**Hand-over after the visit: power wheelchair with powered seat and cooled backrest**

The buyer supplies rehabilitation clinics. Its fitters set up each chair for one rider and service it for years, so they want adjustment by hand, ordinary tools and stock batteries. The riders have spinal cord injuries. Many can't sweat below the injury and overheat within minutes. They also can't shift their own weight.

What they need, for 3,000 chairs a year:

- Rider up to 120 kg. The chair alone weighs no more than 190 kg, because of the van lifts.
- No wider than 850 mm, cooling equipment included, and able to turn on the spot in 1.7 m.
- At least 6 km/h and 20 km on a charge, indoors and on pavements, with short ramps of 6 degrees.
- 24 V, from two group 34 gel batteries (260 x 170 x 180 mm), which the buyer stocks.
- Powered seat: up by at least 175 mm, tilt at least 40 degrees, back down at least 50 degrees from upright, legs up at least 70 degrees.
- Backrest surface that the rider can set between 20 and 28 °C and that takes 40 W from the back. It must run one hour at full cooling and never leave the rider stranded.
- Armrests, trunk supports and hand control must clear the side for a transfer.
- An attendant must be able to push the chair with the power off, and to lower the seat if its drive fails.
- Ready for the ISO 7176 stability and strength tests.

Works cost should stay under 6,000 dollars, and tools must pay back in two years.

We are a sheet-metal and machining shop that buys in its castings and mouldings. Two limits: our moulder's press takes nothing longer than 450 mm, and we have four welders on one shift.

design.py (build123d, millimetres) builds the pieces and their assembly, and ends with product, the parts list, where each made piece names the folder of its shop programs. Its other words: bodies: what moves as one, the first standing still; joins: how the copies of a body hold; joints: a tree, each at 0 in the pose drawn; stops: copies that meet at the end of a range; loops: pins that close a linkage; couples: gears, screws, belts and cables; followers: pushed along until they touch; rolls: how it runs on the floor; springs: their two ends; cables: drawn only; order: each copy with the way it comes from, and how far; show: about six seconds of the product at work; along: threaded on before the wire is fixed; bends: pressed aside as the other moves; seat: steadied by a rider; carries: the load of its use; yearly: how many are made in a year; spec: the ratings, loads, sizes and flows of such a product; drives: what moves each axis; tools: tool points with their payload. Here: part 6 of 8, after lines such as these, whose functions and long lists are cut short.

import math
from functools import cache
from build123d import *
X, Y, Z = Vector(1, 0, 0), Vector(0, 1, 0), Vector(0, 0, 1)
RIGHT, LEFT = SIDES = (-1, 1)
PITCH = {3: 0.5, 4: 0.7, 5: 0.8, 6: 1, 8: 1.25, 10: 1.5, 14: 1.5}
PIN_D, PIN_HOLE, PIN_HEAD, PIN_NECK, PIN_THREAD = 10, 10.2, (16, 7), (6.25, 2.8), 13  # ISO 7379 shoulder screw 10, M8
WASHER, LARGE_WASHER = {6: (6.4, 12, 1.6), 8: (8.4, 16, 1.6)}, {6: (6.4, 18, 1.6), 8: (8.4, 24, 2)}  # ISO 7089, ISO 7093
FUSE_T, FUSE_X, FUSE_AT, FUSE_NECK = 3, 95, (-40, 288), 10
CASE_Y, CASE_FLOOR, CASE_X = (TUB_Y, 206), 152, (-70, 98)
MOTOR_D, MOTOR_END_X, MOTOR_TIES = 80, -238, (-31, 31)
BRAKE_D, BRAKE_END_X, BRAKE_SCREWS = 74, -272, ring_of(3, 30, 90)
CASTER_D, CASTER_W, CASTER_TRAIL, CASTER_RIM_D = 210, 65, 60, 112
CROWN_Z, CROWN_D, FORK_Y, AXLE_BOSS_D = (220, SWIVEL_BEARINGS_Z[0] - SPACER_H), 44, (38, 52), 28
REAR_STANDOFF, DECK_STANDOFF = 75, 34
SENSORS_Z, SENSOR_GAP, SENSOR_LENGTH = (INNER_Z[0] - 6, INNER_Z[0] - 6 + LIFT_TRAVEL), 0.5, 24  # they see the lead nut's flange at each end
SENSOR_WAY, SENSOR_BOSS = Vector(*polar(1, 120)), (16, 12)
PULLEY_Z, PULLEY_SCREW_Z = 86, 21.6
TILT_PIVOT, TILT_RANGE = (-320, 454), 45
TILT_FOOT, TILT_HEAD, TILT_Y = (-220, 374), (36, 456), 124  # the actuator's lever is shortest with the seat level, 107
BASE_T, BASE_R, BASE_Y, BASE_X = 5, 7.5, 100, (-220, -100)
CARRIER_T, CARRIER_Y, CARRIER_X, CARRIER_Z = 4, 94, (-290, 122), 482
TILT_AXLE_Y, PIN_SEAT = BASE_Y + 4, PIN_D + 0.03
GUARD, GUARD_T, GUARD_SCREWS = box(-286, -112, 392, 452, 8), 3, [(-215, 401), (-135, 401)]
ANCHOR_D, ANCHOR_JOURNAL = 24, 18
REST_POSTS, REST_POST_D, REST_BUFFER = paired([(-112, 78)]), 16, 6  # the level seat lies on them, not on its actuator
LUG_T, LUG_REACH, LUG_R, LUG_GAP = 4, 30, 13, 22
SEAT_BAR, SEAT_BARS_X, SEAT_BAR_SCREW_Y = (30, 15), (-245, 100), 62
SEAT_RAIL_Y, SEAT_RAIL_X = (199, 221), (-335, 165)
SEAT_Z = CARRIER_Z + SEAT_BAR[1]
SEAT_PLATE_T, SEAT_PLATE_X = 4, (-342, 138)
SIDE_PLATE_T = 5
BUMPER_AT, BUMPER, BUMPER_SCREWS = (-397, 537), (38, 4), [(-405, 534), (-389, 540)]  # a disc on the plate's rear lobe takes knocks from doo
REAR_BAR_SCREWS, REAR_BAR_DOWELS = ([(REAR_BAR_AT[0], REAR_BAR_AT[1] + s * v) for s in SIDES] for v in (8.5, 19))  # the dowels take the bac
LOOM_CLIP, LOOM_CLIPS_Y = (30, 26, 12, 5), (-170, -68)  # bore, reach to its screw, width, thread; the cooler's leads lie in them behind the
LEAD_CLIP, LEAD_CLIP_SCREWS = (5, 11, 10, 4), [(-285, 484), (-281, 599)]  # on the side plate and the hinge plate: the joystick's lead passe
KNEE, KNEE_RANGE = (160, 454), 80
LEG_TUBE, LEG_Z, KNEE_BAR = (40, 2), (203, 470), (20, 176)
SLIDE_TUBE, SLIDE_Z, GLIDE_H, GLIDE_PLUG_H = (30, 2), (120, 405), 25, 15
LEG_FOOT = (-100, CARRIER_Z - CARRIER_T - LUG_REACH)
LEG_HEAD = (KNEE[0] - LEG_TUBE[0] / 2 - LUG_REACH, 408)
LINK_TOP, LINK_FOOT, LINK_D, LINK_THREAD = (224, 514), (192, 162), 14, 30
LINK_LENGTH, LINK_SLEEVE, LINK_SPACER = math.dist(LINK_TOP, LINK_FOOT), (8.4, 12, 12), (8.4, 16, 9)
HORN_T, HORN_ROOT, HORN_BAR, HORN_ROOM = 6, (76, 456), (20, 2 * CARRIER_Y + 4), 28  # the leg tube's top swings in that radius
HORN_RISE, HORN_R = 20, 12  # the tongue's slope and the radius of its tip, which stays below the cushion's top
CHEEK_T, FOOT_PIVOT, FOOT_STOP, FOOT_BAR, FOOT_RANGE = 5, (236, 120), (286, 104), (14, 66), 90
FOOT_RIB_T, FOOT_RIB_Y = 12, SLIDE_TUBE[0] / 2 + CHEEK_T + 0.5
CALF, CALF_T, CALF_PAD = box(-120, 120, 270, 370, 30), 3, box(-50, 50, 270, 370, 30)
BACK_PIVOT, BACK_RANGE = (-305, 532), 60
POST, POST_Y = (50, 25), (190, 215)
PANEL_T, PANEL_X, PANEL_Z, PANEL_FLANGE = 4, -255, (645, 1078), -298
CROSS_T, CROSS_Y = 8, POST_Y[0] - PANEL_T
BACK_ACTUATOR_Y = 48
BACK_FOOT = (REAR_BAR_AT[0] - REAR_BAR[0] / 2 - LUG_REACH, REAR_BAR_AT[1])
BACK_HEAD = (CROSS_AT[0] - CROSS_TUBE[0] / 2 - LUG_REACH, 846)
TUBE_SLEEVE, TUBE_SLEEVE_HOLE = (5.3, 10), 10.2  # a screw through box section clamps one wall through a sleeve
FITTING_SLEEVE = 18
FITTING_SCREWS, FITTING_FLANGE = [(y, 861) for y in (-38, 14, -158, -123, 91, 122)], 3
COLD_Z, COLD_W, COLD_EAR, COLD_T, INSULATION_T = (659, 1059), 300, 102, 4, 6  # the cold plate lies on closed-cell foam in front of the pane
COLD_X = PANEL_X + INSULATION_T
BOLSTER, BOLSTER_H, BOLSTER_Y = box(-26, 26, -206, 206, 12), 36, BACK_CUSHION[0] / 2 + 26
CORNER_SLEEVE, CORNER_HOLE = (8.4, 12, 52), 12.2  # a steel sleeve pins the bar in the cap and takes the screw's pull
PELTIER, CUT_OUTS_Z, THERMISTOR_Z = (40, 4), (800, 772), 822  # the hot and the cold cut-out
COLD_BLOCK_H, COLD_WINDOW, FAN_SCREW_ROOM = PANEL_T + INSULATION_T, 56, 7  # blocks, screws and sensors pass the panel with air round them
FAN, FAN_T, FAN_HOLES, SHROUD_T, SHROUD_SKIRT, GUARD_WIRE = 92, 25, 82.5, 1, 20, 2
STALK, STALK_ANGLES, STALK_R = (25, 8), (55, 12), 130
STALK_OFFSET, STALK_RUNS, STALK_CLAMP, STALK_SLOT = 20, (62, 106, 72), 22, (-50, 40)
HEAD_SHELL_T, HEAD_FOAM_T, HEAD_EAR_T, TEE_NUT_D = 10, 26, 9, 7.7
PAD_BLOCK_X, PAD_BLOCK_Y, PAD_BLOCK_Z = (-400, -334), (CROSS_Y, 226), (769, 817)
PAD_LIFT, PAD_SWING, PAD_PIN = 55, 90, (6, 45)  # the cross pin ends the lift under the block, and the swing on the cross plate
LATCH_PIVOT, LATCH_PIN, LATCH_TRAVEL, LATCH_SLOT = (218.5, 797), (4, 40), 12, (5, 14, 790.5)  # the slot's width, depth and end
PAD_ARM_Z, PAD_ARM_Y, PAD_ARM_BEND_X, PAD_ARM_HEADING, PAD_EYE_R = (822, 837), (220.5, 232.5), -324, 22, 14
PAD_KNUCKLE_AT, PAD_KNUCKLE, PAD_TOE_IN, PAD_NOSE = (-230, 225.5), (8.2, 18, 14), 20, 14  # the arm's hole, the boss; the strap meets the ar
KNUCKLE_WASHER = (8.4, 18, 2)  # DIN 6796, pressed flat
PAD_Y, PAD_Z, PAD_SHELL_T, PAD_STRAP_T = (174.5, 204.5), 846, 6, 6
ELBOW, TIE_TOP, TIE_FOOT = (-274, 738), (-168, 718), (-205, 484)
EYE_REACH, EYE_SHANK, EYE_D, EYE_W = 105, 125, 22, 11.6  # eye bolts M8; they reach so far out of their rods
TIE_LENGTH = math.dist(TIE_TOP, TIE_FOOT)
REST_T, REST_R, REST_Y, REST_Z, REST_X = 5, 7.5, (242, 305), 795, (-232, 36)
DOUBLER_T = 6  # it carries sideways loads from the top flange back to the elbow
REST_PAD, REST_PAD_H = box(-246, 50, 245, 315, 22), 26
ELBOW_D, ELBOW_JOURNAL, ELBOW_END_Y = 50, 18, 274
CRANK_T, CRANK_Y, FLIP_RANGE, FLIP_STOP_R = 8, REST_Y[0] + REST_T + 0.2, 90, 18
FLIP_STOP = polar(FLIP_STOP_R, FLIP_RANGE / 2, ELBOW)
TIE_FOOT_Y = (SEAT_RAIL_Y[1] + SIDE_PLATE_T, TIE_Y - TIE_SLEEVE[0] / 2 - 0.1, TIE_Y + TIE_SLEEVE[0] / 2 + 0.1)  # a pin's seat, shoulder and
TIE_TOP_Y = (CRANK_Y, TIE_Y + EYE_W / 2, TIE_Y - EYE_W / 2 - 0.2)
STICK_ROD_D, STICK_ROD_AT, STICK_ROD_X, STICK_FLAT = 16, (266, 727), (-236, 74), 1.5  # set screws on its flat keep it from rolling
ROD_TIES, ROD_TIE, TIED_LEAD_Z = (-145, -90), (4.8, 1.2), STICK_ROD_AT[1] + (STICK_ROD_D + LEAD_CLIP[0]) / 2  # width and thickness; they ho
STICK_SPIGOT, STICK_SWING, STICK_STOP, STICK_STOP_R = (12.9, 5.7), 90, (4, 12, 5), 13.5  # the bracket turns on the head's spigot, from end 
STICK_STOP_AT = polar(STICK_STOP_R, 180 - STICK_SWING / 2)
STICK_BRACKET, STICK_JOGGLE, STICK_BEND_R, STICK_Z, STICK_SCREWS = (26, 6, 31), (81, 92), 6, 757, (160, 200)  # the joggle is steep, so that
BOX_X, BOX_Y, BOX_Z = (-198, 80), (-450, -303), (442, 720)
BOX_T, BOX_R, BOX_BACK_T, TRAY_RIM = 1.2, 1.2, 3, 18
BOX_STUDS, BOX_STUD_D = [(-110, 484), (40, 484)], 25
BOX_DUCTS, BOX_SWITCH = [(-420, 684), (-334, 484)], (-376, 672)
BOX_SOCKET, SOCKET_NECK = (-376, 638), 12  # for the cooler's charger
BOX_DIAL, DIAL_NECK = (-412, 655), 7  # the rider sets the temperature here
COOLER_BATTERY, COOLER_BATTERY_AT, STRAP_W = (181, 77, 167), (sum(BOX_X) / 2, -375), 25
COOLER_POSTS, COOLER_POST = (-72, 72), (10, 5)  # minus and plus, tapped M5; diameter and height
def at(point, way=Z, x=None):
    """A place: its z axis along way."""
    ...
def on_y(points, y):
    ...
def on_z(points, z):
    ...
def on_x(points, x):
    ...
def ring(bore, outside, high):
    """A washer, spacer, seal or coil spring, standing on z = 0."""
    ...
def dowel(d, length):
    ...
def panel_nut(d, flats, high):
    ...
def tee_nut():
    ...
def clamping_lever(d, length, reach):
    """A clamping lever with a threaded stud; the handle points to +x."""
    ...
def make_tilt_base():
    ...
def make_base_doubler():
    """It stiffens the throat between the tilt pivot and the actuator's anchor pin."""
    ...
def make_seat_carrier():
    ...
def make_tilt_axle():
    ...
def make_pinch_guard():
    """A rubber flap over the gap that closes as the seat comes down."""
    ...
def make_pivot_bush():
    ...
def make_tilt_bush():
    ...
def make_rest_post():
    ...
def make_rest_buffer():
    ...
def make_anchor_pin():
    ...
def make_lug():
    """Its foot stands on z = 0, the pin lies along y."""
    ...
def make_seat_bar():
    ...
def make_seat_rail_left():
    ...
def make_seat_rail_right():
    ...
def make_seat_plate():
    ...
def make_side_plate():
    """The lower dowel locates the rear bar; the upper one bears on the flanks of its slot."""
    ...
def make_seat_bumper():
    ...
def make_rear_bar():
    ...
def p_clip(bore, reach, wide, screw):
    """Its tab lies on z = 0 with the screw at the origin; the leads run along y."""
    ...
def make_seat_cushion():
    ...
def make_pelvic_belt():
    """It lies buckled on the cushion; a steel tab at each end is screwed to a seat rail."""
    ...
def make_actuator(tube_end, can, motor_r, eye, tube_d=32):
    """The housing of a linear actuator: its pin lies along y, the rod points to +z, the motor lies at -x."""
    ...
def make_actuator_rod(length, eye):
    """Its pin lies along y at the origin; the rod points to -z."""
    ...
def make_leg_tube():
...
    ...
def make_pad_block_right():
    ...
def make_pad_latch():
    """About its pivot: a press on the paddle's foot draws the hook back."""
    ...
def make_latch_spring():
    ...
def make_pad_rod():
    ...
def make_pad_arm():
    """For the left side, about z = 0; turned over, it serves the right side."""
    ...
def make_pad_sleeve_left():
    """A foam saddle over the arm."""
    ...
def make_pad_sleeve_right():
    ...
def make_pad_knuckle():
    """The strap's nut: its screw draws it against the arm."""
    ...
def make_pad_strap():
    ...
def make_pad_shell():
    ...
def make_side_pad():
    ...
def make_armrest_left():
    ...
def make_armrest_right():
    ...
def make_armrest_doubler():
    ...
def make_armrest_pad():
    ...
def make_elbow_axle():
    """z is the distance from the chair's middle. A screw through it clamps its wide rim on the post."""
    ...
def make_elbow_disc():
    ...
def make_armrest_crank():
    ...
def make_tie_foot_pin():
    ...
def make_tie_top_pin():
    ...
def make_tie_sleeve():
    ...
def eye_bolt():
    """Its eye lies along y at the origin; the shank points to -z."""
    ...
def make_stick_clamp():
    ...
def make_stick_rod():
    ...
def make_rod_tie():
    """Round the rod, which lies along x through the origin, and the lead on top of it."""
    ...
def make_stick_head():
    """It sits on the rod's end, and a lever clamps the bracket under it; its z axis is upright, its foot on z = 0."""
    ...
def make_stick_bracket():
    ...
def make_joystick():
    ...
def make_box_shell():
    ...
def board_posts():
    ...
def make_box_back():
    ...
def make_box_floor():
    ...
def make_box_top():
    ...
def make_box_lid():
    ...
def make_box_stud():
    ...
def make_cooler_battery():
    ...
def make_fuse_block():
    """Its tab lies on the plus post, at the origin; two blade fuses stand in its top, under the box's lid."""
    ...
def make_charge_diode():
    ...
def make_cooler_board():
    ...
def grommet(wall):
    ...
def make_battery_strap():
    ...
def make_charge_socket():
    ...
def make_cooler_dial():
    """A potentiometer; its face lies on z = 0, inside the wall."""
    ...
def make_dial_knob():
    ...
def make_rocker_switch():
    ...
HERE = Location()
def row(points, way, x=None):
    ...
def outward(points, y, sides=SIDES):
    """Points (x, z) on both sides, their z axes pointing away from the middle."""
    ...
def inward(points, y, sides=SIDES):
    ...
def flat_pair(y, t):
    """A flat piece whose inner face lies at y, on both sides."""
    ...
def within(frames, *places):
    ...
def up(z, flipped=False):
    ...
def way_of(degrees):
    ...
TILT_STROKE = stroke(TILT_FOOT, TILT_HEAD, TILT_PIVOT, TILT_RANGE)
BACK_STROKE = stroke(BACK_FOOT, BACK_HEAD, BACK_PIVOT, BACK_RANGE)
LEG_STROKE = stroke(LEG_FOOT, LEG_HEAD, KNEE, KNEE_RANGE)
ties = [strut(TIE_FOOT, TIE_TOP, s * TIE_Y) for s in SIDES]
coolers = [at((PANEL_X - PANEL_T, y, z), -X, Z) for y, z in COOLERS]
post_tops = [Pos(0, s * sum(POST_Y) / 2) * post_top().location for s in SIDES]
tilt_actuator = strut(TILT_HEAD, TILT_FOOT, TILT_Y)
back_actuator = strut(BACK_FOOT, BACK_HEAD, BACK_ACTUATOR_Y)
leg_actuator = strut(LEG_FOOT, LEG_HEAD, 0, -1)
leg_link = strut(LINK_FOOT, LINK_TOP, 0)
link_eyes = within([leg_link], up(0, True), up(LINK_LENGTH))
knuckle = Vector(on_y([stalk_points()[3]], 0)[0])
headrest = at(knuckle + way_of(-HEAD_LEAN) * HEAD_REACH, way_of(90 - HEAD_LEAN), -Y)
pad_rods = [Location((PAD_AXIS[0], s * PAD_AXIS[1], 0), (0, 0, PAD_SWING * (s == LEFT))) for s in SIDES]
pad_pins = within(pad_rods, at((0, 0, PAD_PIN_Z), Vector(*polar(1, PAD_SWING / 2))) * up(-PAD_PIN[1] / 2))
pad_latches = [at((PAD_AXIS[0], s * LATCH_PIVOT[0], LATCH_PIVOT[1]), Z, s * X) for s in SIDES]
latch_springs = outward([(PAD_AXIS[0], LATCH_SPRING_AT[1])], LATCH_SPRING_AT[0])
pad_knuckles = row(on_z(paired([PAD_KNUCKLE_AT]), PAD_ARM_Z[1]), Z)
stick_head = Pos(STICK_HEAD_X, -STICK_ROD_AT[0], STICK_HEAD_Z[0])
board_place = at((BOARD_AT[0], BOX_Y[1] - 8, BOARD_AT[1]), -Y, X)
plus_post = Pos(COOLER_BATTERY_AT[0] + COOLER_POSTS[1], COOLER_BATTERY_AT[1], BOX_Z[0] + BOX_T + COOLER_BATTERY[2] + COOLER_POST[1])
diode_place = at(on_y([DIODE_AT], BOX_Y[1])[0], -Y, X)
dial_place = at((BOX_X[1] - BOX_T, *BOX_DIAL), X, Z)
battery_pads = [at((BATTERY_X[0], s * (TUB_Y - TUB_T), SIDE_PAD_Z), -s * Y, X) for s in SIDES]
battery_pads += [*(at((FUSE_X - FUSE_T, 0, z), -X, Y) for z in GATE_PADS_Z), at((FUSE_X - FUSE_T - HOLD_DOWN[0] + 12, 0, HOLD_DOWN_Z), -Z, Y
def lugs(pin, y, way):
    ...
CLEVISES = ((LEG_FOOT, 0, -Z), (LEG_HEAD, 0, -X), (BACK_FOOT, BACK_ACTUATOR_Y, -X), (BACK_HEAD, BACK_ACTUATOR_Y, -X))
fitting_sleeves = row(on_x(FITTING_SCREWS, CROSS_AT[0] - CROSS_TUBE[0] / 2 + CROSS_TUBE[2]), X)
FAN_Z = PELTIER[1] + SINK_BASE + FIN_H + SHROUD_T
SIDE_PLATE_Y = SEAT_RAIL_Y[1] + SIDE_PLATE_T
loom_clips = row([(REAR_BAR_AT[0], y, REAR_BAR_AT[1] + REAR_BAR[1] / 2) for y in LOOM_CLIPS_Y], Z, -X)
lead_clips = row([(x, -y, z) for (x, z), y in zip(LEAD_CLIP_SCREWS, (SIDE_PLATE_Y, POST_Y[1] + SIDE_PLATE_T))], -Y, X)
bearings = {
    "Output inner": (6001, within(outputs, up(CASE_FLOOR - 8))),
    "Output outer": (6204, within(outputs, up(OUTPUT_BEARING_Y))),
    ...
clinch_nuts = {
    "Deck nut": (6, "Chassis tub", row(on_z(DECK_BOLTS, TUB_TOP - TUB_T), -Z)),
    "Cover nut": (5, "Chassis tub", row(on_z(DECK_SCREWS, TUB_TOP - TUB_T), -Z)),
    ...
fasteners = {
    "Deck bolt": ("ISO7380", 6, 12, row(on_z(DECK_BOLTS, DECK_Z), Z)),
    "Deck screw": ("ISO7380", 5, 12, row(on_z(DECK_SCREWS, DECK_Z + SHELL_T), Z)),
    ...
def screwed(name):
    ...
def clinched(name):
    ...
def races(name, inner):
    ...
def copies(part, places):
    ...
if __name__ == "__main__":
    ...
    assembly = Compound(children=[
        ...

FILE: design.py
        HERE * make_tilt_base(),  # Tilt base-1
        *copies(make_base_doubler(), flat_pair(BASE_Y - 2 * BASE_T, BASE_T)),  # Base doubler
        HERE * make_seat_carrier(),  # Seat carrier-1
        *copies(make_tilt_bush(), outward([TILT_PIVOT], BASE_Y)),  # Tilt bush
        *copies(make_rest_post(), row(on_z(REST_POSTS, 0), Z)),  # Rest post
        *copies(make_rest_buffer(), row(on_z(REST_POSTS, CARRIER_Z - CARRIER_T - REST_BUFFER), Z)),  # Rest buffer
        *copies(make_pivot_bush(), outward([KNEE], CARRIER_Y) + outward([BACK_PIVOT], SIDE_PLATE_Y)),  # Pivot bush
        *copies(make_tilt_axle(), [Pos(TILT_PIVOT[0], 0, TILT_PIVOT[1])]),  # Tilt axle
        *copies(ring(*LARGE_WASHER[6]), outward([TILT_PIVOT], TILT_AXLE_Y)),  # Tilt washer
        *copies(make_pinch_guard(), flat_pair(BASE_Y, GUARD_T)),  # Pinch guard
        *copies(ring(5.3, 15, 1.2), outward(GUARD_SCREWS, BASE_Y + GUARD_T)),  # Guard washer
        *copies(make_anchor_pin(), outward([TILT_FOOT, TILT_HEAD], 0, [LEFT])),  # Anchor pin
        *copies(ring(*LARGE_WASHER[8]), outward([TILT_FOOT, TILT_HEAD], TILT_Y + 10.1, [LEFT])),  # Anchor washer
        *copies(make_actuator(246, 140, 22, ANCHOR_JOURNAL + 0.05), [tilt_actuator]),  # Tilt actuator
        *copies(make_actuator_rod(230, ANCHOR_JOURNAL + 0.05), [tilt_actuator * up(math.dist(TILT_HEAD, TILT_FOOT))]),  # Tilt rod
        *copies(make_lug(), [place for clevis in CLEVISES[:3] for place in lugs(*clevis)]),  # Lug
        *copies(make_seat_bar(), [Pos(x, 0, CARRIER_Z) for x in SEAT_BARS_X]),  # Seat bar
        HERE * make_seat_rail_right(),  # Seat rail right-1
        HERE * make_seat_rail_left(),  # Seat rail left-1
        HERE * make_seat_plate(),  # Seat plate-1
        *copies(make_side_plate(), flat_pair(SEAT_RAIL_Y[1], SIDE_PLATE_T)),  # Side plate
        *copies(make_seat_bumper(), flat_pair(SIDE_PLATE_Y, BUMPER[1])),  # Seat bumper
        HERE * make_rear_bar(),  # Rear bar-1
        *copies(dowel(6, 16), inward(REAR_BAR_DOWELS, SIDE_PLATE_Y)),  # Rear bar dowel
        *copies(p_clip(*LOOM_CLIP), loom_clips),  # Loom clip
        *copies(p_clip(*LEAD_CLIP), lead_clips),  # Lead clip
        HERE * make_pelvic_belt(),  # Pelvic belt-1
        *copies(make_seat_cushion(), [up(SEAT_Z + SEAT_PLATE_T)]),  # Seat cushion
        *copies(make_actuator(195, 115, 19, PIN_D + 0.05, 27), [leg_actuator]),  # Leg actuator
        *copies(make_actuator_rod(185, PIN_D + 0.05), [leg_actuator * up(math.dist(LEG_FOOT, LEG_HEAD))]),  # Leg rod
        HERE * make_leg_tube(),  # Leg tube-1
        *copies(make_knee_bar(), [Pos(KNEE[0], 0, KNEE[1])]),  # Knee bar
        *copies(make_horn_bar(), row(on_y([HORN_ROOT], 0), Z, X)),  # Horn bar
        *copies(make_horn(), flat_pair(LINK_SLEEVE[2] / 2, HORN_T)),  # Horn
        *copies(make_horn_pad(), [at(on_y([LINK_TOP], 0)[0], way_of(90 + HORN_RISE), way_of(HORN_RISE))]),  # Horn pad
        HERE * make_leg_glide(),  # Leg glide-1
        HERE * make_slide_tube(),  # Slide tube-1
        HERE * make_glide_plug(),  # Glide plug-1
        *copies(make_foot_cheek(), flat_pair(SLIDE_TUBE[0] / 2, CHEEK_T)),  # Foot cheek
        *copies(make_foot_bar(), row(on_y([FOOT_PIVOT, FOOT_STOP], 0), Z, X)),  # Foot bar
        *copies(make_foot_rib(), flat_pair(FOOT_RIB_Y, FOOT_RIB_T)),  # Foot rib
        *copies(make_leg_link(), [leg_link]),  # Leg link
        *copies(make_link_foam(), [leg_link]),  # Link foam

        *copies(eye_bolt(), link_eyes),  # Link eye
        *copies(ring(*LINK_SLEEVE), row(on_y([LINK_TOP, LINK_FOOT], -LINK_SLEEVE[2] / 2), Y)),  # Link sleeve
        *copies(ring(*LINK_SPACER), outward([LINK_FOOT], LINK_SLEEVE[2] / 2)),  # Link spacer
        HERE * make_footplate(),  # Footplate-1
        *copies(make_calf_plate(), [Pos(KNEE[0] + LEG_TUBE[0] / 2, 0, 0)]),  # Calf plate
        HERE * make_tube_plug(),  # Tube plug-1
        *copies(make_calf_pad(), [at((KNEE[0] + LEG_TUBE[0] / 2 + CALF_T, s * (CALF[1][0] - CALF_PAD[1][0]), 0), X, Y) for s in SIDES]),  # Calf pad
        *copies(make_actuator(222, 205, 26, PIN_D + 0.05), [back_actuator]),  # Back actuator
        *copies(make_actuator_rod(208, PIN_D + 0.05), [back_actuator * up(math.dist(BACK_FOOT, BACK_HEAD))]),  # Back rod
        *copies(make_back_post(), [Pos(0, s * sum(POST_Y) / 2, 0) for s in SIDES]),  # Back post
        *copies(make_hinge_plate(), flat_pair(POST_Y[1], SIDE_PLATE_T)),  # Hinge plate
        *copies(make_hinge_boss(), inward([BACK_PIVOT], POST_Y[1])),  # Hinge boss
        *copies(ring(10.5, 24, 1), outward([BACK_PIVOT], POST_Y[1] + 15)),  # Pivot washer
        HERE * make_back_panel(),  # Back panel-1
        HERE * make_insulation(),  # Insulation-1
        HERE * make_cold_plate(),  # Cold plate-1
        *copies(make_cold_block(), within(coolers, up(-COLD_BLOCK_H))),  # Cold block
        *copies(make_back_cushion(), [Pos(COLD_X + COLD_T, 0, 0)]),  # Back cushion
        *copies(make_back_bolster(), [at((PANEL_X, s * BOLSTER_Y, sum(COLD_Z) / 2), X, s * Y) for s in SIDES]),  # Back bolster
        *copies(make_cross_plate(), flat_pair(CROSS_Y - CROSS_T, CROSS_T)),  # Cross plate
        HERE * make_cross_tube(),  # Cross tube-1
        *copies(make_back_lug(), within([Pos(0, BACK_ACTUATOR_Y, 0)], *flat_pair(LUG_GAP / 2, LUG_T))),  # Back lug
        HERE * make_cross_tie(),  # Cross tie-1
        HERE * make_junction_box(),  # Junction box-1
        HERE * make_terminal_block(),  # Terminal block-1
        HERE * make_red_plug(),  # Red plug-1
        *copies(make_peltier(), coolers),  # Peltier module
        *copies(make_cut_out(), [at((COLD_X, 0, CUT_OUTS_Z[0]), -X, Z)]),  # Cut-out
        *copies(make_cut_out(), [at((COLD_X, 0, CUT_OUTS_Z[1]), -X, Z)]),  # Cold cut-out
        *copies(make_thermistor(), [at((COLD_X, 0, THERMISTOR_Z), -X, Z)]),  # Thermistor
        *copies(make_heat_sink(), within(coolers, up(PELTIER[1]))),  # Heat sink
        *copies(make_shroud(), within(coolers, up(FAN_Z - SHROUD_T))),  # Shroud
        *copies(make_fan(), within(coolers, up(FAN_Z))),  # Fan
        *copies(make_fan_guard(), within(coolers, up(FAN_Z + FAN_T))),  # Fan guard
        *copies(make_push_bar(), [push_plane().location]),  # Push bar
        *copies(make_push_grip(), within([push_plane().location], HERE, up(0, True))),  # Push grip
        *copies(make_corner_cap(), [Pos(0, s * sum(POST_Y) / 2, 0) * push_plane().location for s in SIDES]),  # Corner cap
        *copies(ring(*TUBE_SLEEVE, FITTING_SLEEVE), fitting_sleeves),  # Fitting sleeve
        *copies(ring(*CORNER_SLEEVE), post_tops),  # Corner sleeve
        *copies(ring(*WASHER[8]), within(post_tops, up(CORNER_SLEEVE[2]))),  # Corner washer
        *copies(make_stalk_saddle(), [stalk_plane().location]),  # Stalk saddle
        HERE * make_stalk(),  # Stalk-1
        *copies(clamping_lever(8, 20, 70), [stalk_plane().location * Location((STALK_CLAMP, 0, STALK[1]), (0, 0, 150))]),  # Stalk lever
        *copies(make_knuckle(), [at(knuckle, Y)]),  # Knuckle
        *copies(make_head_shell(), [headrest]),  # Head shell
        *copies(make_head_pad(), [headrest]),  # Head pad
        *copies(clamping_lever(6, 45, 45), [at(knuckle - Y * (STALK[0] / 2 + HEAD_EAR_T + 1.6), -Y, way_of(250))]),  # Head lever
        *copies(ring(*LARGE_WASHER[6]), [at(knuckle - Y * (STALK[0] / 2 + HEAD_EAR_T), -Y)]),  # Head washer
        *copies(tee_nut(), [at(knuckle + Y * (STALK[0] / 2 + HEAD_EAR_T), Y)]),  # Headrest nut
        HERE * make_pad_block_right(),  # Pad block right-1
        HERE * make_pad_block_left(),  # Pad block left-1
        *copies(make_pad_latch(), pad_latches),  # Pad latch
        *copies(dowel(*LATCH_PIN), row([(PAD_BLOCK_X[0], s * LATCH_PIVOT[0], LATCH_PIVOT[1]) for s in SIDES], X)),  # Latch pin
        *copies(make_latch_spring(), latch_springs),  # Latch spring
        *copies(make_pad_rod(), pad_rods),  # Pad rod
        *copies(dowel(*PAD_PIN), pad_pins),  # Pad pin
        *copies(make_pad_arm(), [up(sum(PAD_ARM_Z) / 2, s == RIGHT) for s in SIDES]),  # Pad arm
        HERE * make_pad_sleeve_right(),  # Pad sleeve right-1
        HERE * make_pad_sleeve_left(),  # Pad sleeve left-1
        *copies(make_pad_knuckle(), within(pad_knuckles, up(PAD_ARM_Z[0] - PAD_ARM_Z[1] - PAD_KNUCKLE[2]))),  # Pad knuckle
        *copies(ring(*KNUCKLE_WASHER), pad_knuckles),  # Knuckle washer
        *copies(make_pad_strap(), flat_pair(PAD_Y[1] + PAD_SHELL_T, PAD_STRAP_T)),  # Pad strap
        *copies(make_pad_shell(), flat_pair(PAD_Y[1], PAD_SHELL_T)),  # Pad shell
        *copies(make_side_pad(), [Pos(0, s * sum(PAD_Y) / 2, 0) for s in SIDES]),  # Side pad
        HERE * make_armrest_right(),  # Armrest right-1
        HERE * make_armrest_left(),  # Armrest left-1
        *copies(make_armrest_doubler(), flat_pair(REST_Y[0] - DOUBLER_T, DOUBLER_T)),  # Armrest doubler
        *copies(make_armrest_pad(), [Pos(0, y, REST_Z) for y in (-REST_PAD[0][1] - REST_PAD[2][1], 0)]),  # Armrest pad
        *copies(make_elbow_axle(), outward([ELBOW], 0)),  # Elbow axle
        *copies(make_armrest_crank(), flat_pair(CRANK_Y, CRANK_T)),  # Armrest crank
        *copies(dowel(6, 12), inward([FLIP_STOP], REST_Y[0] + 12.2)),  # Armrest stop
        *copies(make_elbow_disc(), outward([ELBOW], CRANK_Y + CRANK_T + 0.05)),  # Elbow disc
        *copies(ring(*LARGE_WASHER[8]), outward([ELBOW], ELBOW_END_Y)),  # Elbow washer
        *copies(make_tie_sleeve(), ties),  # Tie sleeve
        *copies(eye_bolt(), within(ties, up(TIE_LENGTH))),  # Tie eye
        *copies(make_tie_foot_pin(), outward([TIE_FOOT], TIE_FOOT_Y[0])),  # Tie foot pin
        *copies(make_tie_top_pin(), inward([TIE_TOP], TIE_TOP_Y[0])),  # Tie top pin
        *copies(ring(*WASHER[8]), outward([TIE_FOOT], TIE_FOOT_Y[2])),  # Tie foot washer
        *copies(ring(*WASHER[8]), inward([TIE_TOP], TIE_TOP_Y[2])),  # Tie top washer
        HERE * make_stick_clamp(),  # Stick clamp-1
        HERE * make_stick_rod(),  # Stick rod-1
        *copies(make_rod_tie(), [Pos(x, -STICK_ROD_AT[0], STICK_ROD_AT[1]) for x in ROD_TIES]),  # Rod tie
        HERE * make_stick_bracket(),  # Stick bracket-1
        *copies(make_stick_head(), [stick_head]),  # Stick head
        *copies(dowel(*STICK_STOP[:2]), [stick_head * Pos(*STICK_STOP_AT, -STICK_STOP[2])]),  # Stick stop
        *copies(ring(*LARGE_WASHER[8]), [stick_head * up(-STICK_BRACKET[1], True)]),  # Stick washer
        *copies(clamping_lever(8, 16, 45), [stick_head * at((0, 0, -STICK_BRACKET[1] - LARGE_WASHER[8][2]), -Z, -X)]),  # Stick lever
        *copies(make_joystick(), [Pos(0, -STICK_ROD_AT[0], 0)]),  # Joystick
        HERE * make_box_back(),  # Box back-1
        HERE * make_box_floor(),  # Box floor-1
        HERE * make_box_top(),  # Box top-1
        HERE * make_box_shell(),  # Box shell-1
        HERE * make_box_lid(),  # Box lid-1
        *copies(make_box_stud(), outward(BOX_STUDS, SEAT_RAIL_Y[1], [RIGHT])),  # Box stud
        *copies(make_cooler_battery(), [Pos(*COOLER_BATTERY_AT, BOX_Z[0] + BOX_T)]),  # Cooler battery
        *copies(make_battery_strap(), [Pos(*COOLER_BATTERY_AT, BOX_Z[0] + BOX_T)]),  # Battery strap
        *copies(make_fuse_block(), [plus_post]),  # Fuse block
        *copies(make_charge_diode(), [diode_place]),  # Charge diode
        *copies(make_cooler_board(), [board_place]),  # Cooler board
        *copies(ring(3.2, 6, 8), row(on_y(board_posts(), BOX_Y[1]), -Y)),  # Board spacer
        *copies(grommet(BOX_T), row(on_x(BOX_DUCTS, BOX_X[0]), X)),  # Grommet
        *copies(make_charge_socket(), [at((BOX_X[1], *BOX_SOCKET), X, Z)]),  # Charge socket
        *copies(panel_nut(SOCKET_NECK, 14, 4.3), row(on_x([BOX_SOCKET], BOX_X[1] - BOX_T), -X)),  # Socket nut
        *copies(make_rocker_switch(), row(on_x([BOX_SWITCH], BOX_X[1]), -X)),  # Cooler switch
        *copies(make_cooler_dial(), [dial_place]),  # Cooler dial
        *copies(panel_nut(DIAL_NECK, 10, 2), [dial_place * up(BOX_T)]),  # Dial nut
        *copies(make_dial_knob(), [dial_place]),  # Dial knob
        *races("Output inner", False),  # Output inner bearing
        *races("Output inner", True),  # Output inner race
        *races("Output outer", False),  # Output outer bearing
        *races("Output outer", True),  # Output outer race
        *races("Pinion", False),  # Pinion bearing
        *races("Pinion", True),  # Pinion race
        *races("Worm", False),  # Worm bearing
        *races("Worm", True),  # Worm race
        *races("Swivel", False),  # Swivel bearing
        *races("Swivel", True),  # Swivel race
        *races("Caster", False),  # Caster bearing
        *races("Caster", True),  # Caster race
        *clinched("Deck nut"),  # Deck nut
        *clinched("Cover nut"),  # Cover nut
        *clinched("Lift nut"),  # Lift nut
        *clinched("Post nut"),  # Post nut
        *clinched("Hanger nut"),  # Hanger nut
        *clinched("Knob nut"),  # Knob nut
        *screwed("Deck bolt"),  # Deck bolt
        *screwed("Deck screw"),  # Deck screw
        *screwed("Rail stop screw"),  # Rail stop screw
        *screwed("Grip screw"),  # Grip screw
        *screwed("Switch screw"),  # Switch screw
        *screwed("Switch nut"),  # Switch nut
        *screwed("Hanger screw"),  # Hanger screw
        *screwed("Floor screw"),  # Floor screw
        *screwed("Module screw"),  # Module screw
        *screwed("Rear cover screw"),  # Rear cover screw
        *screwed("Lid screw"),  # Lid screw
        *screwed("Lid nut"),  # Lid nut
        *screwed("Gearbox screw"),  # Gearbox screw
        *screwed("Gearbox lid screw"),  # Gearbox lid screw
        *screwed("Motor screw"),  # Motor screw
        *screwed("Brake screw"),  # Brake screw
        *screwed("Hub screw"),  # Hub screw
        *screwed("Wheel screw"),  # Wheel screw
        *screwed("Rim screw"),  # Rim screw
        *screwed("Anti-tip screw"),  # Anti-tip screw
        *screwed("Anti-tip nut"),  # Anti-tip nut
        *screwed("Anti-tip axle nut"),  # Anti-tip axle nut
        *screwed("Anti-tip axle"),  # Anti-tip axle
        *screwed("Arm screw"),  # Arm screw
        *screwed("Shock top screw"),  # Shock top screw
        *screwed("Shock foot screw"),  # Shock foot screw
        *screwed("Shock nut"),  # Shock nut
        *screwed("Stem nut"),  # Stem nut
        *screwed("Friction screw"),  # Friction screw
        *screwed("Caster screw"),  # Caster screw
        *screwed("Lift screw"),  # Lift screw
        *screwed("Hatch screw"),  # Hatch screw
        *screwed("Lift motor screw"),  # Lift motor screw
        *screwed("Key screw"),  # Key screw
        *screwed("Lead nut screw"),  # Lead nut screw
        *screwed("Pulley screw"),  # Pulley screw
        *screwed("Collar screw"),  # Collar screw
        *screwed("Column screw"),  # Column screw
        *screwed("Tilt screw"),  # Tilt screw
        *screwed("Guard screw"),  # Guard screw
        *screwed("Anchor screw"),  # Anchor screw
        *screwed("Carrier screw"),  # Carrier screw
        *screwed("Rail screw"),  # Rail screw
        *screwed("Rear rail screw"),  # Rear rail screw
        *screwed("Side plate screw"),  # Side plate screw
        *screwed("Bumper screw"),  # Bumper screw
        *screwed("Seat plate screw"),  # Seat plate screw
        *screwed("Belt screw"),  # Belt screw
        *screwed("Clevis pin"),  # Clevis pin
        *screwed("Clevis nut"),  # Clevis nut
        *screwed("Knee pivot"),  # Knee pivot
        *screwed("Glide screw"),  # Glide screw
        *screwed("Footplate screw"),  # Footplate screw
        *screwed("Link top screw"),  # Link top screw
        *screwed("Link foot screw"),  # Link foot screw
        *screwed("Link nut"),  # Link nut
        *screwed("Link lock nut"),  # Link lock nut
        *screwed("Back pivot"),  # Back pivot
        *screwed("Hinge screw"),  # Hinge screw
        *screwed("Groove screw"),  # Groove screw
        *screwed("Panel screw"),  # Panel screw
        *screwed("Cross screw"),  # Cross screw
        *screwed("Fitting screw"),  # Fitting screw
        *screwed("Fitting nut"),  # Fitting nut
        *screwed("Fan screw"),  # Fan screw
        *screwed("Corner screw"),  # Corner screw
        *screwed("Block screw"),  # Block screw
        *screwed("Knuckle screw"),  # Knuckle screw
        *screwed("Pad screw"),  # Pad screw
        *screwed("Elbow pivot"),  # Elbow pivot
        *screwed("Tie foot screw"),  # Tie foot screw
        *screwed("Tie top screw"),  # Tie top screw
        *screwed("Tie lock nut"),  # Tie lock nut
        *screwed("Clamp screw"),  # Clamp screw
        *screwed("Rod screw"),  # Rod screw
        *screwed("Stick screw"),  # Stick screw
        *screwed("Joystick screw"),  # Joystick screw
        *screwed("Box screw"),  # Box screw
        *screwed("Box lid screw"),  # Box lid screw
        *screwed("Box mount screw"),  # Box mount screw
        *screwed("Board screw"),  # Board screw
        *screwed("Post screw"),  # Post screw
        *screwed("Box tie screw"),  # Box tie screw
        *screwed("Lead clip screw"),  # Lead clip screw
        *screwed("Loom clip screw"),  # Loom clip screw
    ])


# ---------------------------------------------------------------- the product
STEEL, STRONG, SHEET, BAR, ALLOY, SOFT_ALLOY, CAST = "mild steel S235", "structural steel S355", "steel DC01", "free-cutting steel 11SMnPb30", "aluminium 6061-T6", "aluminium 5052-H32", "aluminium A356"
DIE_CAST = "aluminium A380"
BLACK, GREY, ZINC, FOAM = "#1c1c1e paint", "#6b6965 paint", "zinc steel", "#36373b plastic"

MADE = {
    (STEEL, ZINC): ["Chassis tub", "Tub doubler", "Bulkhead", "Belt hatch", "Deck", "Module hanger", "Fuse bracket", "Hold-down", "Lift shaft"],
    (STRONG, ZINC): ["Arm axle", "Shock rod", "Stick bracket", "Slide tube", "Foot cheek", "Foot bar"],
    ("alloy steel 42CrMo4", "blackened steel"): ["Tilt axle", "Tie foot pin", "Tie top pin"],
    (STEEL, BLACK): ["Anti-tip plate", "Anti-tip arm", "Outer tube", "Lift plate", "Lift foot", "Lift leg", "Key collar", "Sensor boss", "Seat bar", "Side plate", "Leg tube", "Knee bar", "Calf plate", "Hinge plate",
                     "Hinge boss", "Cross tube", "Cross tie", "Push bar", "Stalk saddle"],
    (STRONG, BLACK): ["Tilt base", "Base doubler", "Seat carrier", "Anchor pin", "Rear bar", "Lug", "Back lug", "Cross plate", "Pad strap", "Pad knuckle", "Rest post", "Horn", "Horn bar", "Armrest crank",
                      "Armrest right", "Armrest left", "Armrest doubler"],
    (STRONG, "blackened steel"): ["Inner tube", "Column hood", "Column head", "Stalk", "Knuckle", "Pad rod", "Pad arm"],
    ("steel C45", ZINC): ["Stick rod"],
    ("stainless steel 420", "stainless steel"): ["Stem"],
    (BAR, ZINC): ["Stem spacer", "Friction plate", "Caster axle"],
    (BAR, "blackened steel"): ["Tie sleeve", "Leg link", "Elbow axle"],
    ("steel C45", "blackened steel"): ["Hub", "Column key"],
    ("steel C45", "steel"): ["Output shaft", "Output gear", "Pinion shaft", "Worm"],
    ("phosphor bronze", "bronze"): ["Pivot bush", "Tilt bush"],
    (ALLOY, "aluminium"): ["Rim ring", "Box stud"],
    (ALLOY, BLACK): ["Pad block right", "Pad block left", "Stick clamp", "Stick head", "Footplate", "Foot rib"],
    ("aluminium 6063-T6", BLACK): ["Seat rail right", "Seat rail left"],
    ("aluminium 6063-T6", "#7c7c7e paint"): ["Back post"],
    ("aluminium 6063-T6", "aluminium"): ["Heat sink", "Cold block"],
    (SOFT_ALLOY, "aluminium"): ["Back panel", "Cold plate", "Shroud"],
    (SOFT_ALLOY, BLACK): ["Seat plate", "Box back", "Pad shell"],
    (SHEET, "#2a2928 paint"): ["Box shell", "Box floor", "Box top"],
    (CAST, GREY): ["Link arm right", "Link arm left", "Fork right", "Fork left"],
    (CAST, "#a9a9a0 paint"): ["Rim"],
    ("acetal (POM)", "#202022 plastic"): ["Column guide", "Elbow disc", "Seat bumper"],
    ("acetal (POM)", "#e4e4e0 plastic"): ["Release rail"],
    ("rubber", "black rubber"): ["Pinch guard"],
    ("ABS", "#101218 plastic"): ["Top cover", "Rear cover", "Front cover"],
    ("ASA", "#101218 plastic"): ["Side cover right", "Side cover left", "Fender right", "Fender left"],
    ("ASA", "#3e4148 plastic"): ["Driver lid"],
    ("ASA", "#2b2a29 plastic"): ["Hub cap"],
    ("ASA", "#e4e4e0 plastic"): ["Rail grip"],
    ("PA6-GF30", "#3e4148 plastic"): ["Head shell"],
    (DIE_CAST, "#2b2a29 paint"): ["Corner cap"],
    (DIE_CAST, "aluminium"): ["Gearbox right", "Gearbox left", "Gearbox lid right", "Gearbox lid left"],
    ("acrylic", "#23262a plastic"): ["Box lid"],
    ("foam", FOAM): ["Seat cushion", "Calf pad", "Head pad", "Armrest pad", "Back bolster", "Horn pad", "Insulation"],
    ("foam", "#1e1f24 plastic"): ["Side pad"],
    ("foam", "#1d2230 plastic"): ["Pad sleeve right", "Pad sleeve left"],
    ("PA6-GF30", "#d8321e plastic"): ["Pad latch"],
    ("stainless steel 304", "stainless steel"): ["Latch spring"],
    ("FR4", "green"): ["Cooler board"],
}


def thread(d, start, end, male=False, pitch=None):
    return {"male": male, "d": d, "pitch": pitch or PITCH[d], "from": list(start), "to": list(end)}


def bought(name, material, finish, grams=None, **more):
    return {"bought": name, "material": material, "finish": finish, **({"grams": grams} if grams else {}), **more}


def stud(d, length):
    return [thread(d, (0, 0, 0), (0, 0, -length), True)]


def standoff_piece(length):
    return bought(f"hexagon standoff M5 x {length}, male and female", "steel", ZINC, threads=[*stud(5, 8), thread(5, (0, 0, length), (0, 0, length - 12))])


def actuator(name, newtons, travel, housing, rod):
    unit = f"electric linear actuator 24 V, {newtons} N, stroke {abs(travel):.0f}, self-locking, with end switches and position sensor"
    return {f"{name} actuator": bought(unit, "aluminium and steel", "#2c2c2c plastic", housing), f"{name} rod": bought(unit, "stainless steel", "chrome", rod)}


DRIVE_MOTOR = "permanent-magnet dc motor 24 V 350 W, 3400 rpm, 1 N m, 80 x 168"
BRAKE = "spring-applied brake 2 N m, 24 V 6.7 W, with release arm"
SHOCK = "coil shock absorber with bump rubber inside, 88 eye to eye, eyes 10 and 14, spring 140 N/mm, free length 50.5, set to 46 to 48"
CASTER = "caster wheel 210 x 65 with ribbed foam-filled tyre and spacer"
LEAD_SCREW = "lead screw Tr 16 x 4 with machined end and bronze flange nut"
LIFT_MOTOR = "worm gear motor 24 V 90 W, 150 rpm, 5 N m, hollow shaft 12"
SWITCH = "microswitch with leaf lever 24 V 5 A"
MAIN_FUSE = "resettable main fuse: thermal circuit breaker 63 A 32 V, neck M10 x 1 with nut"
SOCKET = "charging socket for a round plug, 24 V 5 A, neck M12 x 1 with nut"
SENSOR = "inductive proximity switch M8 x 1 with nut, 24 V, 1.5 mm on all metals, complementary outputs (one normally open, one normally closed), four cores"
DIAL = "rotary potentiometer 10 k, neck M7 x 0.75 with nut and knob"
EYE_BOLT = bought(f"eye bolt M8 x {EYE_SHANK}, eye 12, 8.8", "steel", ZINC, 65, threads=[thread(8, (0, 0, -EYE_SHANK), (0, 0, 50 - EYE_SHANK), True)])

pieces = {name: {"folder": name.lower().replace(" ", "_").replace("-", "_"), "material": material, "finish": finish} for (material, finish), names in MADE.items() for name in names}
pieces["Caster axle"]["threads"] = [thread(10, (0, 0, -FORK_Y[0] - 1), (0, 0, -FORK_Y[0] - 13), True)]
pieces["Sensor boss"]["threads"] = [thread(8, (0, 0, 0), (0, 0, SENSOR_BOSS[1]), pitch=1)]
for name, s in (("Fork right", 1), ("Fork left", -1)):
    pieces[name]["threads"] = [thread(10, (-CASTER_TRAIL, s * (FORK_Y[0] - 2), CASTER_D / 2), (-CASTER_TRAIL, s * FORK_Y[1], CASTER_D / 2))]
for name, (number, _) in bearings.items():
    pieces[f"{name} bearing"] = {"bought": f"BEARING {number}"}
    pieces[f"{name} race"] = {"bought": f"BEARING {number}"}
for name, (kind, d, length, _) in fasteners.items():
    if kind == "ISO7379":
        pieces[name] = bought(f"shoulder screw {PIN_D} x {length}, M8, ISO 7379, 12.9", "alloy steel 12.9", ZINC, threads=[thread(8, (0, 0, -PIN_NECK[1]), (0, 0, -PIN_THREAD), True)])
    elif kind == "tie bolt":
        pieces[name] = bought(f"tie bolt M{d} x {length}", "steel 8.8", ZINC, threads=[thread(d, (0, 0, 22 - length), (0, 0, -length), True)])
    else:
        pieces[name] = {"bought": f"{kind} {d}x{length}" if kind == "TAPPING" else f"{kind} M{d}" + (f"x{length}" if length else "x1.5" * (d == 14))}
pieces["Fan screw"]["material"] = "stainless steel 304"  # it carries little heat from the sink back to the cold plate
pieces |= {
    **{name: {"bought": f"CLINCH M{d}"} for name, (d, *_) in clinch_nuts.items()},
    **{f"{name} washer": {"bought": "ISO7089 M8"} for name in ("Corner", "Tie foot", "Tie top")},
    "Gearbox washer": {"bought": "ISO7089 M6"},
    "Rear bar dowel": {"bought": "ISO2338 6x16"},
    "Armrest stop": {"bought": "ISO2338 6x12"},
    "Latch pin": {"bought": "ISO2338 4x40"},
    "Pad pin": {"bought": "ISO2338 6x45"},
    "Stick stop": {"bought": "ISO2338 4x12"},
    "Gearbox dowel": {"bought": "ISO2338 4x16"},
    "Friction ring": {"bought": "ORING 24.2x3", "material": "rubber EPDM"},
    "Release switch": bought(SWITCH, "PBT", "black plastic", 6),
    "Switch lever": bought(SWITCH, "stainless spring steel", "stainless steel", flexible=True),
    "Battery": bought("gel battery 12 V 60 Ah, group 34, with lifting strap", "lead and PP", "#b9bcc0 plastic", 19000),
    "Battery pad": bought("adhesive rubber pad 120 x 20 x 9", "rubber EPDM", "black rubber"),
    "Doubler pad": bought("adhesive rubber pad 120 x 20 x 4", "rubber EPDM", "black rubber"),
    "Hanger pad": bought("adhesive rubber pad 120 x 20 x 3", "rubber EPDM", "black rubber"),
    "Battery runner": bought("adhesive strip of rigid PVC 25 x 1, cut to 160", "PVC", "white plastic"),
    "Power module": bought("wheelchair power module 24 V, 2 x 80 A, two brake outputs", "aluminium", BLACK, 1100),
    "Seat driver": bought("seat actuator driver 24 V, 4 x 12 A, with 15 A fuse", "ABS", "black plastic", 250),
    "Joystick": bought("wheelchair joystick panel 24 V with on/off key and charger socket", "ABS", "#38383c plastic", 550, threads=[thread(5, (x, 0, STICK_Z), (x, 0, STICK_Z + 10)) for x in STICK_SCREWS]),
    "Main fuse": bought(MAIN_FUSE, "PA6", "black plastic", 60, threads=[thread(FUSE_NECK, (FUSE_X - FUSE_T, *FUSE_AT), (FUSE_X + 6, *FUSE_AT), True, 1)]),
    "Fuse nut": bought(MAIN_FUSE, "brass", "nickel", 3, threads=[thread(FUSE_NECK, (0, 0, 0), (0, 0, 3), pitch=1)]),
    "Charge socket": bought(SOCKET, "PA6-GF30", "black plastic", 3, threads=[thread(SOCKET_NECK, (0, 0, -14), (0, 0, 0), True, 1)]),
    "Socket nut": bought(SOCKET, "brass", "nickel", 2, threads=[thread(SOCKET_NECK, (0, 0, 0), (0, 0, 4.3), pitch=1)]),
    "Back cushion": bought("heat-conducting gel sheet with a skin, 1.5 W/m K, 2.1 g/cm3, Shore 00 40, 10 thick, cut to 236 x 400", "ceramic-filled silicone", FOAM, 1980),
    "Cut-out": bought("sealed bimetal thermostat with insulated tabs, opens at 40 C, 24 V 16 A", "aluminium and bakelite", "black plastic", 6),
    "Cold cut-out": bought("sealed bimetal thermostat with insulated tabs, opens below 15 C, 24 V 16 A", "aluminium and bakelite", "black plastic", 6),
    "Thermistor": bought("surface thermistor NTC 10 k", "aluminium", "aluminium", 3),
    "Cooler dial": bought(DIAL, "zinc", ZINC, 8, threads=[thread(DIAL_NECK, (0, 0, 0), (0, 0, 6), True, 0.75)]),
    "Dial nut": bought(DIAL, "brass", "nickel", 1, threads=[thread(DIAL_NECK, (0, 0, 0), (0, 0, 2), pitch=0.75)]),
    "Dial knob": bought(DIAL, "ABS", "black plastic", 6),
    "Edge trim": bought("adhesive edge trim for 3 mm sheet", "PVC", "black plastic", 3),
    "Shaft collar": bought("set collar DIN 705, bore 12, outside 22, 12 wide", "steel", "blackened steel", 25, threads=[thread(6, (6, 0, 6), (11, 0, 6))]),
    "Link sleeve": bought("spacer sleeve 8.4 x 12 x 12", "steel", ZINC),
    "Link spacer": bought("spacer sleeve 8.4 x 16 x 9", "steel", ZINC),
    "Anti-tip sleeve": bought("spacer sleeve 8.4 x 14 x 5.6", "steel", ZINC),
    "Axle sleeve": bought("spacer sleeve 8.4 x 15 x 30", "steel", ZINC),
    "Stem washer": bought("support washer 15 x 20 x 2", "spring steel", "blackened steel"),
    "Fitting sleeve": bought("spacer sleeve 5.3 x 10 x 18", "steel", ZINC),
    "Corner sleeve": bought("spacer sleeve 8.4 x 12 x 52", "steel", ZINC),
    "Headrest nut": bought("flanged press-in nut M6, knurled barrel 7.7, flange 19", "steel", ZINC, 4, threads=[thread(6, (0, 0, -7.7), (0, 0, 1.3))]),
    "Rear standoff": standoff_piece(REAR_STANDOFF),
    "Deck standoff": standoff_piece(DECK_STANDOFF),
    "Gear key": bought("parallel key DIN 6885 A 6 x 6 x 14", "steel C45", "steel"),
    "Worm wheel key": bought("parallel key DIN 6885 A 5 x 5 x 14", "steel C45", "steel"),
    "Hub key": bought("parallel key DIN 6885 A 6 x 6 x 28", "steel C45", "steel"),
    "Worm circlip": bought("bore circlip DIN 472 26 x 1.2", "spring steel", "blackened steel", flexible=True),
    "Swivel circlip": bought("bore circlip DIN 472 32 x 1.2", "spring steel", "blackened steel", flexible=True),
    "Worm cap": bought("sealing end cap 28 x 4, NBR", "rubber NBR", "black rubber"),
    "Shaft seal": bought("rotary shaft seal 25 x 35 x 7, type A, nbr", "rubber", "black rubber", 8),
    "Seal sleeve": bought("hardened and ground inner ring LR 20 x 25 x 12.5", "bearing steel 100Cr6", "steel"),
    "Worm wheel": bought("throated worm wheel, module 1.5, 37 teeth, for a right-hand worm 16 with 4 starts, bore 14 with keyway", "bronze CuSn12Ni", "bronze"),
    "Coupling": bought("slide-on elastomer coupling 20 x 24, 5 N m, both bores 10 with two flats 7 apart", "steel", "steel", 40),

    "Drive motor": bought(DRIVE_MOTOR, "steel", BLACK, 2300, threads=[thread(4, (u, v, CASE_X[0] - MOTOR_END_X), (u, v, CASE_X[0] - MOTOR_END_X - 9)) for u, v in BRAKE_SCREWS]),
    "Drive rotor": bought(DRIVE_MOTOR, "steel and copper", "steel", 1300),
    "Brake": bought(BRAKE, "steel", ZINC, 600),
    "Release arm": bought(BRAKE, "steel", ZINC, 12),
    **{f"{name} washer": bought("large washer ISO 7093 M8 x 24", "steel", ZINC) for name in ("Damper", "Axle", "Anchor", "Elbow", "Stick")},
    **{f"{name} washer": bought("large washer ISO 7093 M6 x 18", "steel", ZINC) for name in ("Shock", "Tilt", "Head")},
    "Guard washer": bought("large washer ISO 7093 M5 x 15", "steel", ZINC),
    **{f"{name} washer": bought("washer 8.1 x 32 x 3", "steel", ZINC) for name in ("Arm", "Hub")},
    "Caster washer": bought("washer 6.4 x 16 x 1.6", "steel", ZINC),
    "Pivot washer": bought("shim washer 10.5 x 24 x 1", "steel", ZINC),
    "Drive tyre": bought("pneumatic tyre 3.00-8 with inner tube, 346 x 76", "rubber", "#8d8c86 rubber", 1500),
    "Valve": bought("tyre valve with cap, part of the inner tube", "rubber", "black rubber", 10),
    "Amber reflector": bought("adhesive amber reflector", "acrylic", "#e08a10 plastic", 4),
    "Tail reflector": bought("adhesive red reflector 46", "acrylic", "#b8221a plastic", 9),
    "Anti-tip damper": bought("rubber bush 14 x 28 x 5", "rubber NR", "black rubber"),
    "Anti-tip wheel": bought("wheel 100 x 25, plain bore 15", "PA6", "#22201e plastic", 130),
    "Arm bush": bought("flanged plain bush 20 x 23 x 16.5", "bearing plastic", "dark grey plastic", 3),
    "Foot bush": bought("flanged plain bush 12 x 14 x 9", "bearing plastic", "dark grey plastic", 1),
    "Shock body": bought(SHOCK, "steel", ZINC, 130),
    "Shock plunger": bought(SHOCK, "steel", ZINC, 70),
    "Shock spring": bought(SHOCK, "spring steel", BLACK, 60),
    "Swivel plug": bought("cover plug for a 30 bore", "LDPE", "#d6d45a plastic", 3),
    "Caster hub": bought(CASTER, "PA6-GF30", "#9a9a96 plastic", 260),
    "Caster tyre": bought(CASTER, "rubber", "#8f9088 rubber", 900),
    "Caster spacer": bought("spacer sleeve 12 x 16 x 18", "steel", ZINC),
    "Cover knob": bought("fluted knob 24, stud M5 x 12", "PA6", "black plastic", 9, threads=stud(5, 12)),
    "Front knob": bought("fluted knob 24, stud M5 x 8", "PA6", "black plastic", 8, threads=stud(5, 8)),
    "Lead screw": bought(LEAD_SCREW, "steel C45", "steel", 380),
    "Lead nut": bought(LEAD_SCREW, "bronze", "bronze", 300),
    **{f"Thrust {part}": bought("thrust ball bearing 51101, 12 x 26 x 9", "bearing steel 100Cr6", "steel", grams) for part, grams in (("seat", 8.1), ("balls", 5.5), ("runner", 8.4))},
    "Pulley": bought("timing pulley HTD 5M, 20 teeth, 15 mm belt, bore 12", "aluminium", "aluminium", 40, threads=[thread(4, (6, 0, PULLEY_SCREW_Z), (11, 0, PULLEY_SCREW_Z))]),
    "Belt": bought("timing belt HTD 5M, 15 wide, endless, 255 long, 51 teeth", "rubber", "black rubber", 15, flexible=True),
    "Lift motor": bought(LIFT_MOTOR, "steel and zinc", ZINC, 1150),
    "Lift motor output": bought(LIFT_MOTOR, "steel", "steel", 60),
    "Position sensor": bought(SENSOR, "stainless steel", "stainless steel", 8, threads=[thread(8, (0, 0, 0), (0, 0, SENSOR_LENGTH), True, 1)]),
    "Sensor nut": bought(SENSOR, "brass", "nickel", 3, threads=[thread(8, (0, 0, 0), (0, 0, 4), pitch=1)]),
    "Rest buffer": bought("buffer 16 x 6, 90 Shore A, stud M6 x 10", "polyurethane rubber", "black rubber", 5, threads=stud(6, 10)),
    "Pelvic belt": bought("pelvic belt 38 with push-button buckle and steel end tabs", "webbing", "black fabric", 240),
    **actuator("Tilt", 6000, TILT_STROKE, 1700, 450),
    **actuator("Back", 4000, BACK_STROKE, 1500, 350),
    **actuator("Leg", 2000, LEG_STROKE, 900, 280),
    "Tube plug": bought("ribbed plug for box section 40 x 40 x 2", "LDPE", "black plastic", 6),
    "Leg glide": bought("telescope glide bush for box sections 40 x 40 x 2 and 30 x 30", "acetal (POM)", "black plastic"),
    "Glide plug": bought("telescope glide plug for box sections 30 x 30 x 2 and 40 x 40 x 2", "acetal (POM)", "black plastic"),
    "Junction box": bought("junction box 84 x 78 x 26", "ABS", "black plastic", 90),
    "Terminal block": bought("terminal block, 6 ways, 20 A", "PA6", "#dcdcdc plastic", 50),
    "Red plug": bought("two-pole power connector 50 A", "PC", "#d2200e plastic", 45),
    "Peltier module": bought("Peltier module 40 x 40, 12 V 3 A", "ceramic", "white", 22),
    "Fan": bought("axial fan 92 x 92 x 25, 12 V 2 W", "PBT", "black plastic", 95),
    "Fan guard": bought("wire fan guard 92", "steel", "chrome", 22),
    "Push grip": bought("foam grip tube 22 x 34", "foam", FOAM, 20),
    "Link foam": bought("slit foam tube 14 x 26, self-adhesive", "foam", FOAM, 8),
    "Stalk lever": bought("clamping lever 70, stud M8 x 20", "zinc and steel", "black plastic", 70, threads=stud(8, 20)),
    "Head lever": bought("clamping lever 45, stud M6 x 45", "zinc and steel", "black plastic", 40, threads=stud(6, 45)),
    "Knuckle washer": bought("conical spring washer DIN 6796 M8", "spring steel", ZINC),
    "Stick lever": bought("clamping lever 45, stud M8 x 16", "zinc and steel", "black plastic", 45, threads=stud(8, 16)),
    "Tie eye": EYE_BOLT,
    "Link eye": EYE_BOLT,
    "Cooler battery": bought("LiFePO4 battery 12 V 20 Ah with protection board and thermistor", "ABS", "#55554f plastic", 2700,
                             threads=[thread(5, *((COOLER_POSTS[1], 0, COOLER_BATTERY[2] + COOLER_POST[1] - z) for z in (0, 8)))]),
    "Fuse block": bought("battery post fuse block 32 V, two ways, with blade fuses 20 A and 5 A", "PA6", "black plastic", 40),
    "Charge diode": bought("potted Schottky blocking diode 45 V 10 A, with leads", "epoxy", "black plastic", 10),
    "Board spacer": bought("spacer sleeve 3.2 x 6 x 8", "PA6", "white plastic"),
    "Loom clip": bought("P-clip for a bundle of 30, 12 wide, hole 5.5", "PA6", "black plastic", 3),
    "Lead clip": bought("P-clip for a lead of 5, 10 wide, hole 4.5", "PA6", "black plastic", 1),
    "Rod tie": bought("cable tie 4.8 x 120", "PA6", "black plastic", 1, flexible=True),
    "Grommet": bought("rubber grommet for a 22 hole in a 1.2 wall, bore 17", "rubber", "black rubber"),
    "Duct grommet": bought("rubber grommet for a 22 hole in a 3 wall, bore 17", "rubber", "black rubber"),
    "Battery strap": bought("hook-and-loop strap 25 x 600", "webbing", "black fabric", 15, flexible=True),
    "Cooler switch": bought("round rocker switch 12 V 20 A", "PA6", "black plastic", 8),
}


# Names of the copies
PAIRS = """Bulkhead, Battery, Rear standoff, Deck standoff, Output shaft, Output gear, Gear key, Pinion shaft, Worm wheel, Worm wheel key, Worm, Worm circlip, Worm cap, Shaft seal, Coupling, Drive motor, Drive rotor,
Brake, Release arm, Hub, Hub key, Hub washer, Rim, Rim ring, Drive tyre, Valve, Hub cap, Anti-tip plate, Anti-tip arm, Anti-tip damper, Anti-tip wheel, Arm washer, Shock body, Shock plunger,
Shock spring, Stem, Swivel circlip, Friction plate, Friction ring, Swivel plug, Caster axle, Caster hub, Caster tyre, Caster spacer, Caster washer, Tail reflector, Cover knob, Front knob, Foot bush, Pulley,
Position sensor, Anchor pin, Anchor washer, Seat bar, Side plate, Seat bumper, Back post, Hinge plate, Cross plate, Push grip, Corner cap, Pad latch, Pad rod, Pad arm, Pad strap, Pad shell, Side pad,
Armrest pad, Elbow washer, Tie sleeve, Tie eye, Box stud, Grommet, Duct grommet, Lift leg, Tilt washer, Pinch guard, Hinge boss, Pivot washer, Corner sleeve, Corner washer, Seal sleeve, Shock washer, Axle sleeve,
Axle washer, Stem spacer, Sensor boss, Sensor nut, Column key, Tilt bush, Rest post, Rest buffer, Horn, Foot cheek, Foot bar, Foot rib, Link eye, Link sleeve, Link spacer, Calf pad, Back bolster, Elbow axle, Elbow disc,
Armrest crank, Armrest stop, Tie foot pin, Tie top pin, Tie foot washer, Tie top washer, Back lug, Armrest doubler, Lead clip, Loom clip, Rod tie, Latch pin, Latch spring, Pad pin,
Pad knuckle, Knuckle washer, Tub doubler, Doubler pad, Base doubler"""
COUNTS = {
    **{name.strip(): 2 for name in PAIRS.split(",")},
    **{name: 4 for name in ("Gearbox dowel", "Arm bush", "Stem washer", "Rear bar dowel", "Pivot bush", "Cold block", "Peltier module", "Heat sink", "Shroud", "Fan", "Fan guard", "Board spacer", "Edge trim", "Guard washer", "Battery runner")},
    **{"Anti-tip sleeve": 6, "Damper washer": 6, "Gearbox washer": 8, "Battery pad": len(battery_pads), "Fitting sleeve": len(FITTING_SCREWS)},
    **{name: len(places) for name, (*_, places) in (fasteners | clinch_nuts).items()},
    **{f"{name} {part}": len(places) for name, (_, places) in bearings.items() for part in ("bearing", "race")},
}
HAND = {RIGHT: "right", LEFT: "left"}


def some(name, *numbers):
    return [f"{name}-{n}" for n in numbers]


def every(*names):
    return [copy for name in names for copy in some(name, *range(1, COUNTS.get(name, 1) + 1))]


def sided(s, *names):
    """The copies on one side of the chair."""
    found = []
    for name in names:
        half = COUNTS.get(name, 0) // 2
        found += every(name)[half * (s == LEFT):][:half] or every(f"{name} {HAND[s]}")
    return found


def one(s, name, k=0):
    return sided(s, name)[k]


def xyz(vector):
    return [round(u, 3) for u in Vector(vector)]


def spot(point, y=0):
    return xyz((point[0], y, point[1]))


# What moves as one. The headrest is set by its two clamps and counts with the back
bodies = {
    "chassis": every("Chassis tub"),
    "release rail": every("Release rail", "Rail grip", "Grip screw"),
    "lead screw": every("Lead screw", "Thrust balls", "Thrust runner") + ["Pulley-1", "Pulley screw-1"],
    "lift shaft": every("Lift shaft", "Shaft collar", "Collar screw", "Lift motor output") + ["Pulley-2", "Pulley screw-2"],
    "column": every("Inner tube", "Column hood", "Column head", "Lead nut", "Lead nut screw", "Tilt base", "Base doubler", "Column screw", "Pinch guard", "Guard washer", "Guard screw", "Tilt bush", "Rest post", "Rest buffer")
    + ["Anchor pin-1", "Anchor washer-1", "Anchor screw-1"],
    "seat": every("Seat carrier", "Tilt axle", "Tilt washer", "Tilt screw", "Seat bar", "Carrier screw", "Seat rail right", "Seat rail left", "Rail screw", "Rear rail screw", "Side plate", "Side plate screw", "Rear bar", "Seat plate",
                  "Seat plate screw", "Seat cushion", "Seat bumper", "Bumper screw", "Tie foot screw", "Box stud", "Box mount screw", "Box back", "Box floor", "Box top", "Box shell", "Box lid", "Box screw", "Box lid screw",
                  "Cooler battery", "Battery strap", "Cooler board", "Board spacer", "Board screw", "Grommet", "Cooler switch", "Charge socket", "Socket nut", "Cooler dial", "Dial nut", "Dial knob",
                  "Pivot bush", "Rear bar dowel", "Pelvic belt", "Belt screw", "Tie foot pin", "Tie foot washer", "Horn", "Horn bar", "Horn pad", "Link top screw",
                  "Fuse block", "Post screw", "Charge diode", "Loom clip", "Loom clip screw", "Box tie screw")
    + ["Link sleeve-1", "Link nut-1", "Lead clip-1", "Lead clip screw-1"] + some("Lug", 1, 2, 5, 6) + some("Clevis pin", 1, 3) + some("Clevis nut", 1, 3) + ["Anchor pin-2", "Anchor washer-2", "Anchor screw-2"],
    "legrest": every("Leg tube", "Tube plug", "Leg glide", "Glide screw", "Knee bar", "Knee pivot", "Calf plate", "Calf pad") + some("Lug", 3, 4) + ["Clevis pin-2", "Clevis nut-2"],
    "leg slide": every("Slide tube", "Glide plug", "Foot cheek", "Foot bar", "Link spacer", "Link foot screw") + ["Link sleeve-2", "Link nut-2"],
    "leg link": every("Leg link", "Link eye", "Link lock nut", "Link foam"),
    "footplate": every("Footplate", "Foot rib", "Footplate screw"),
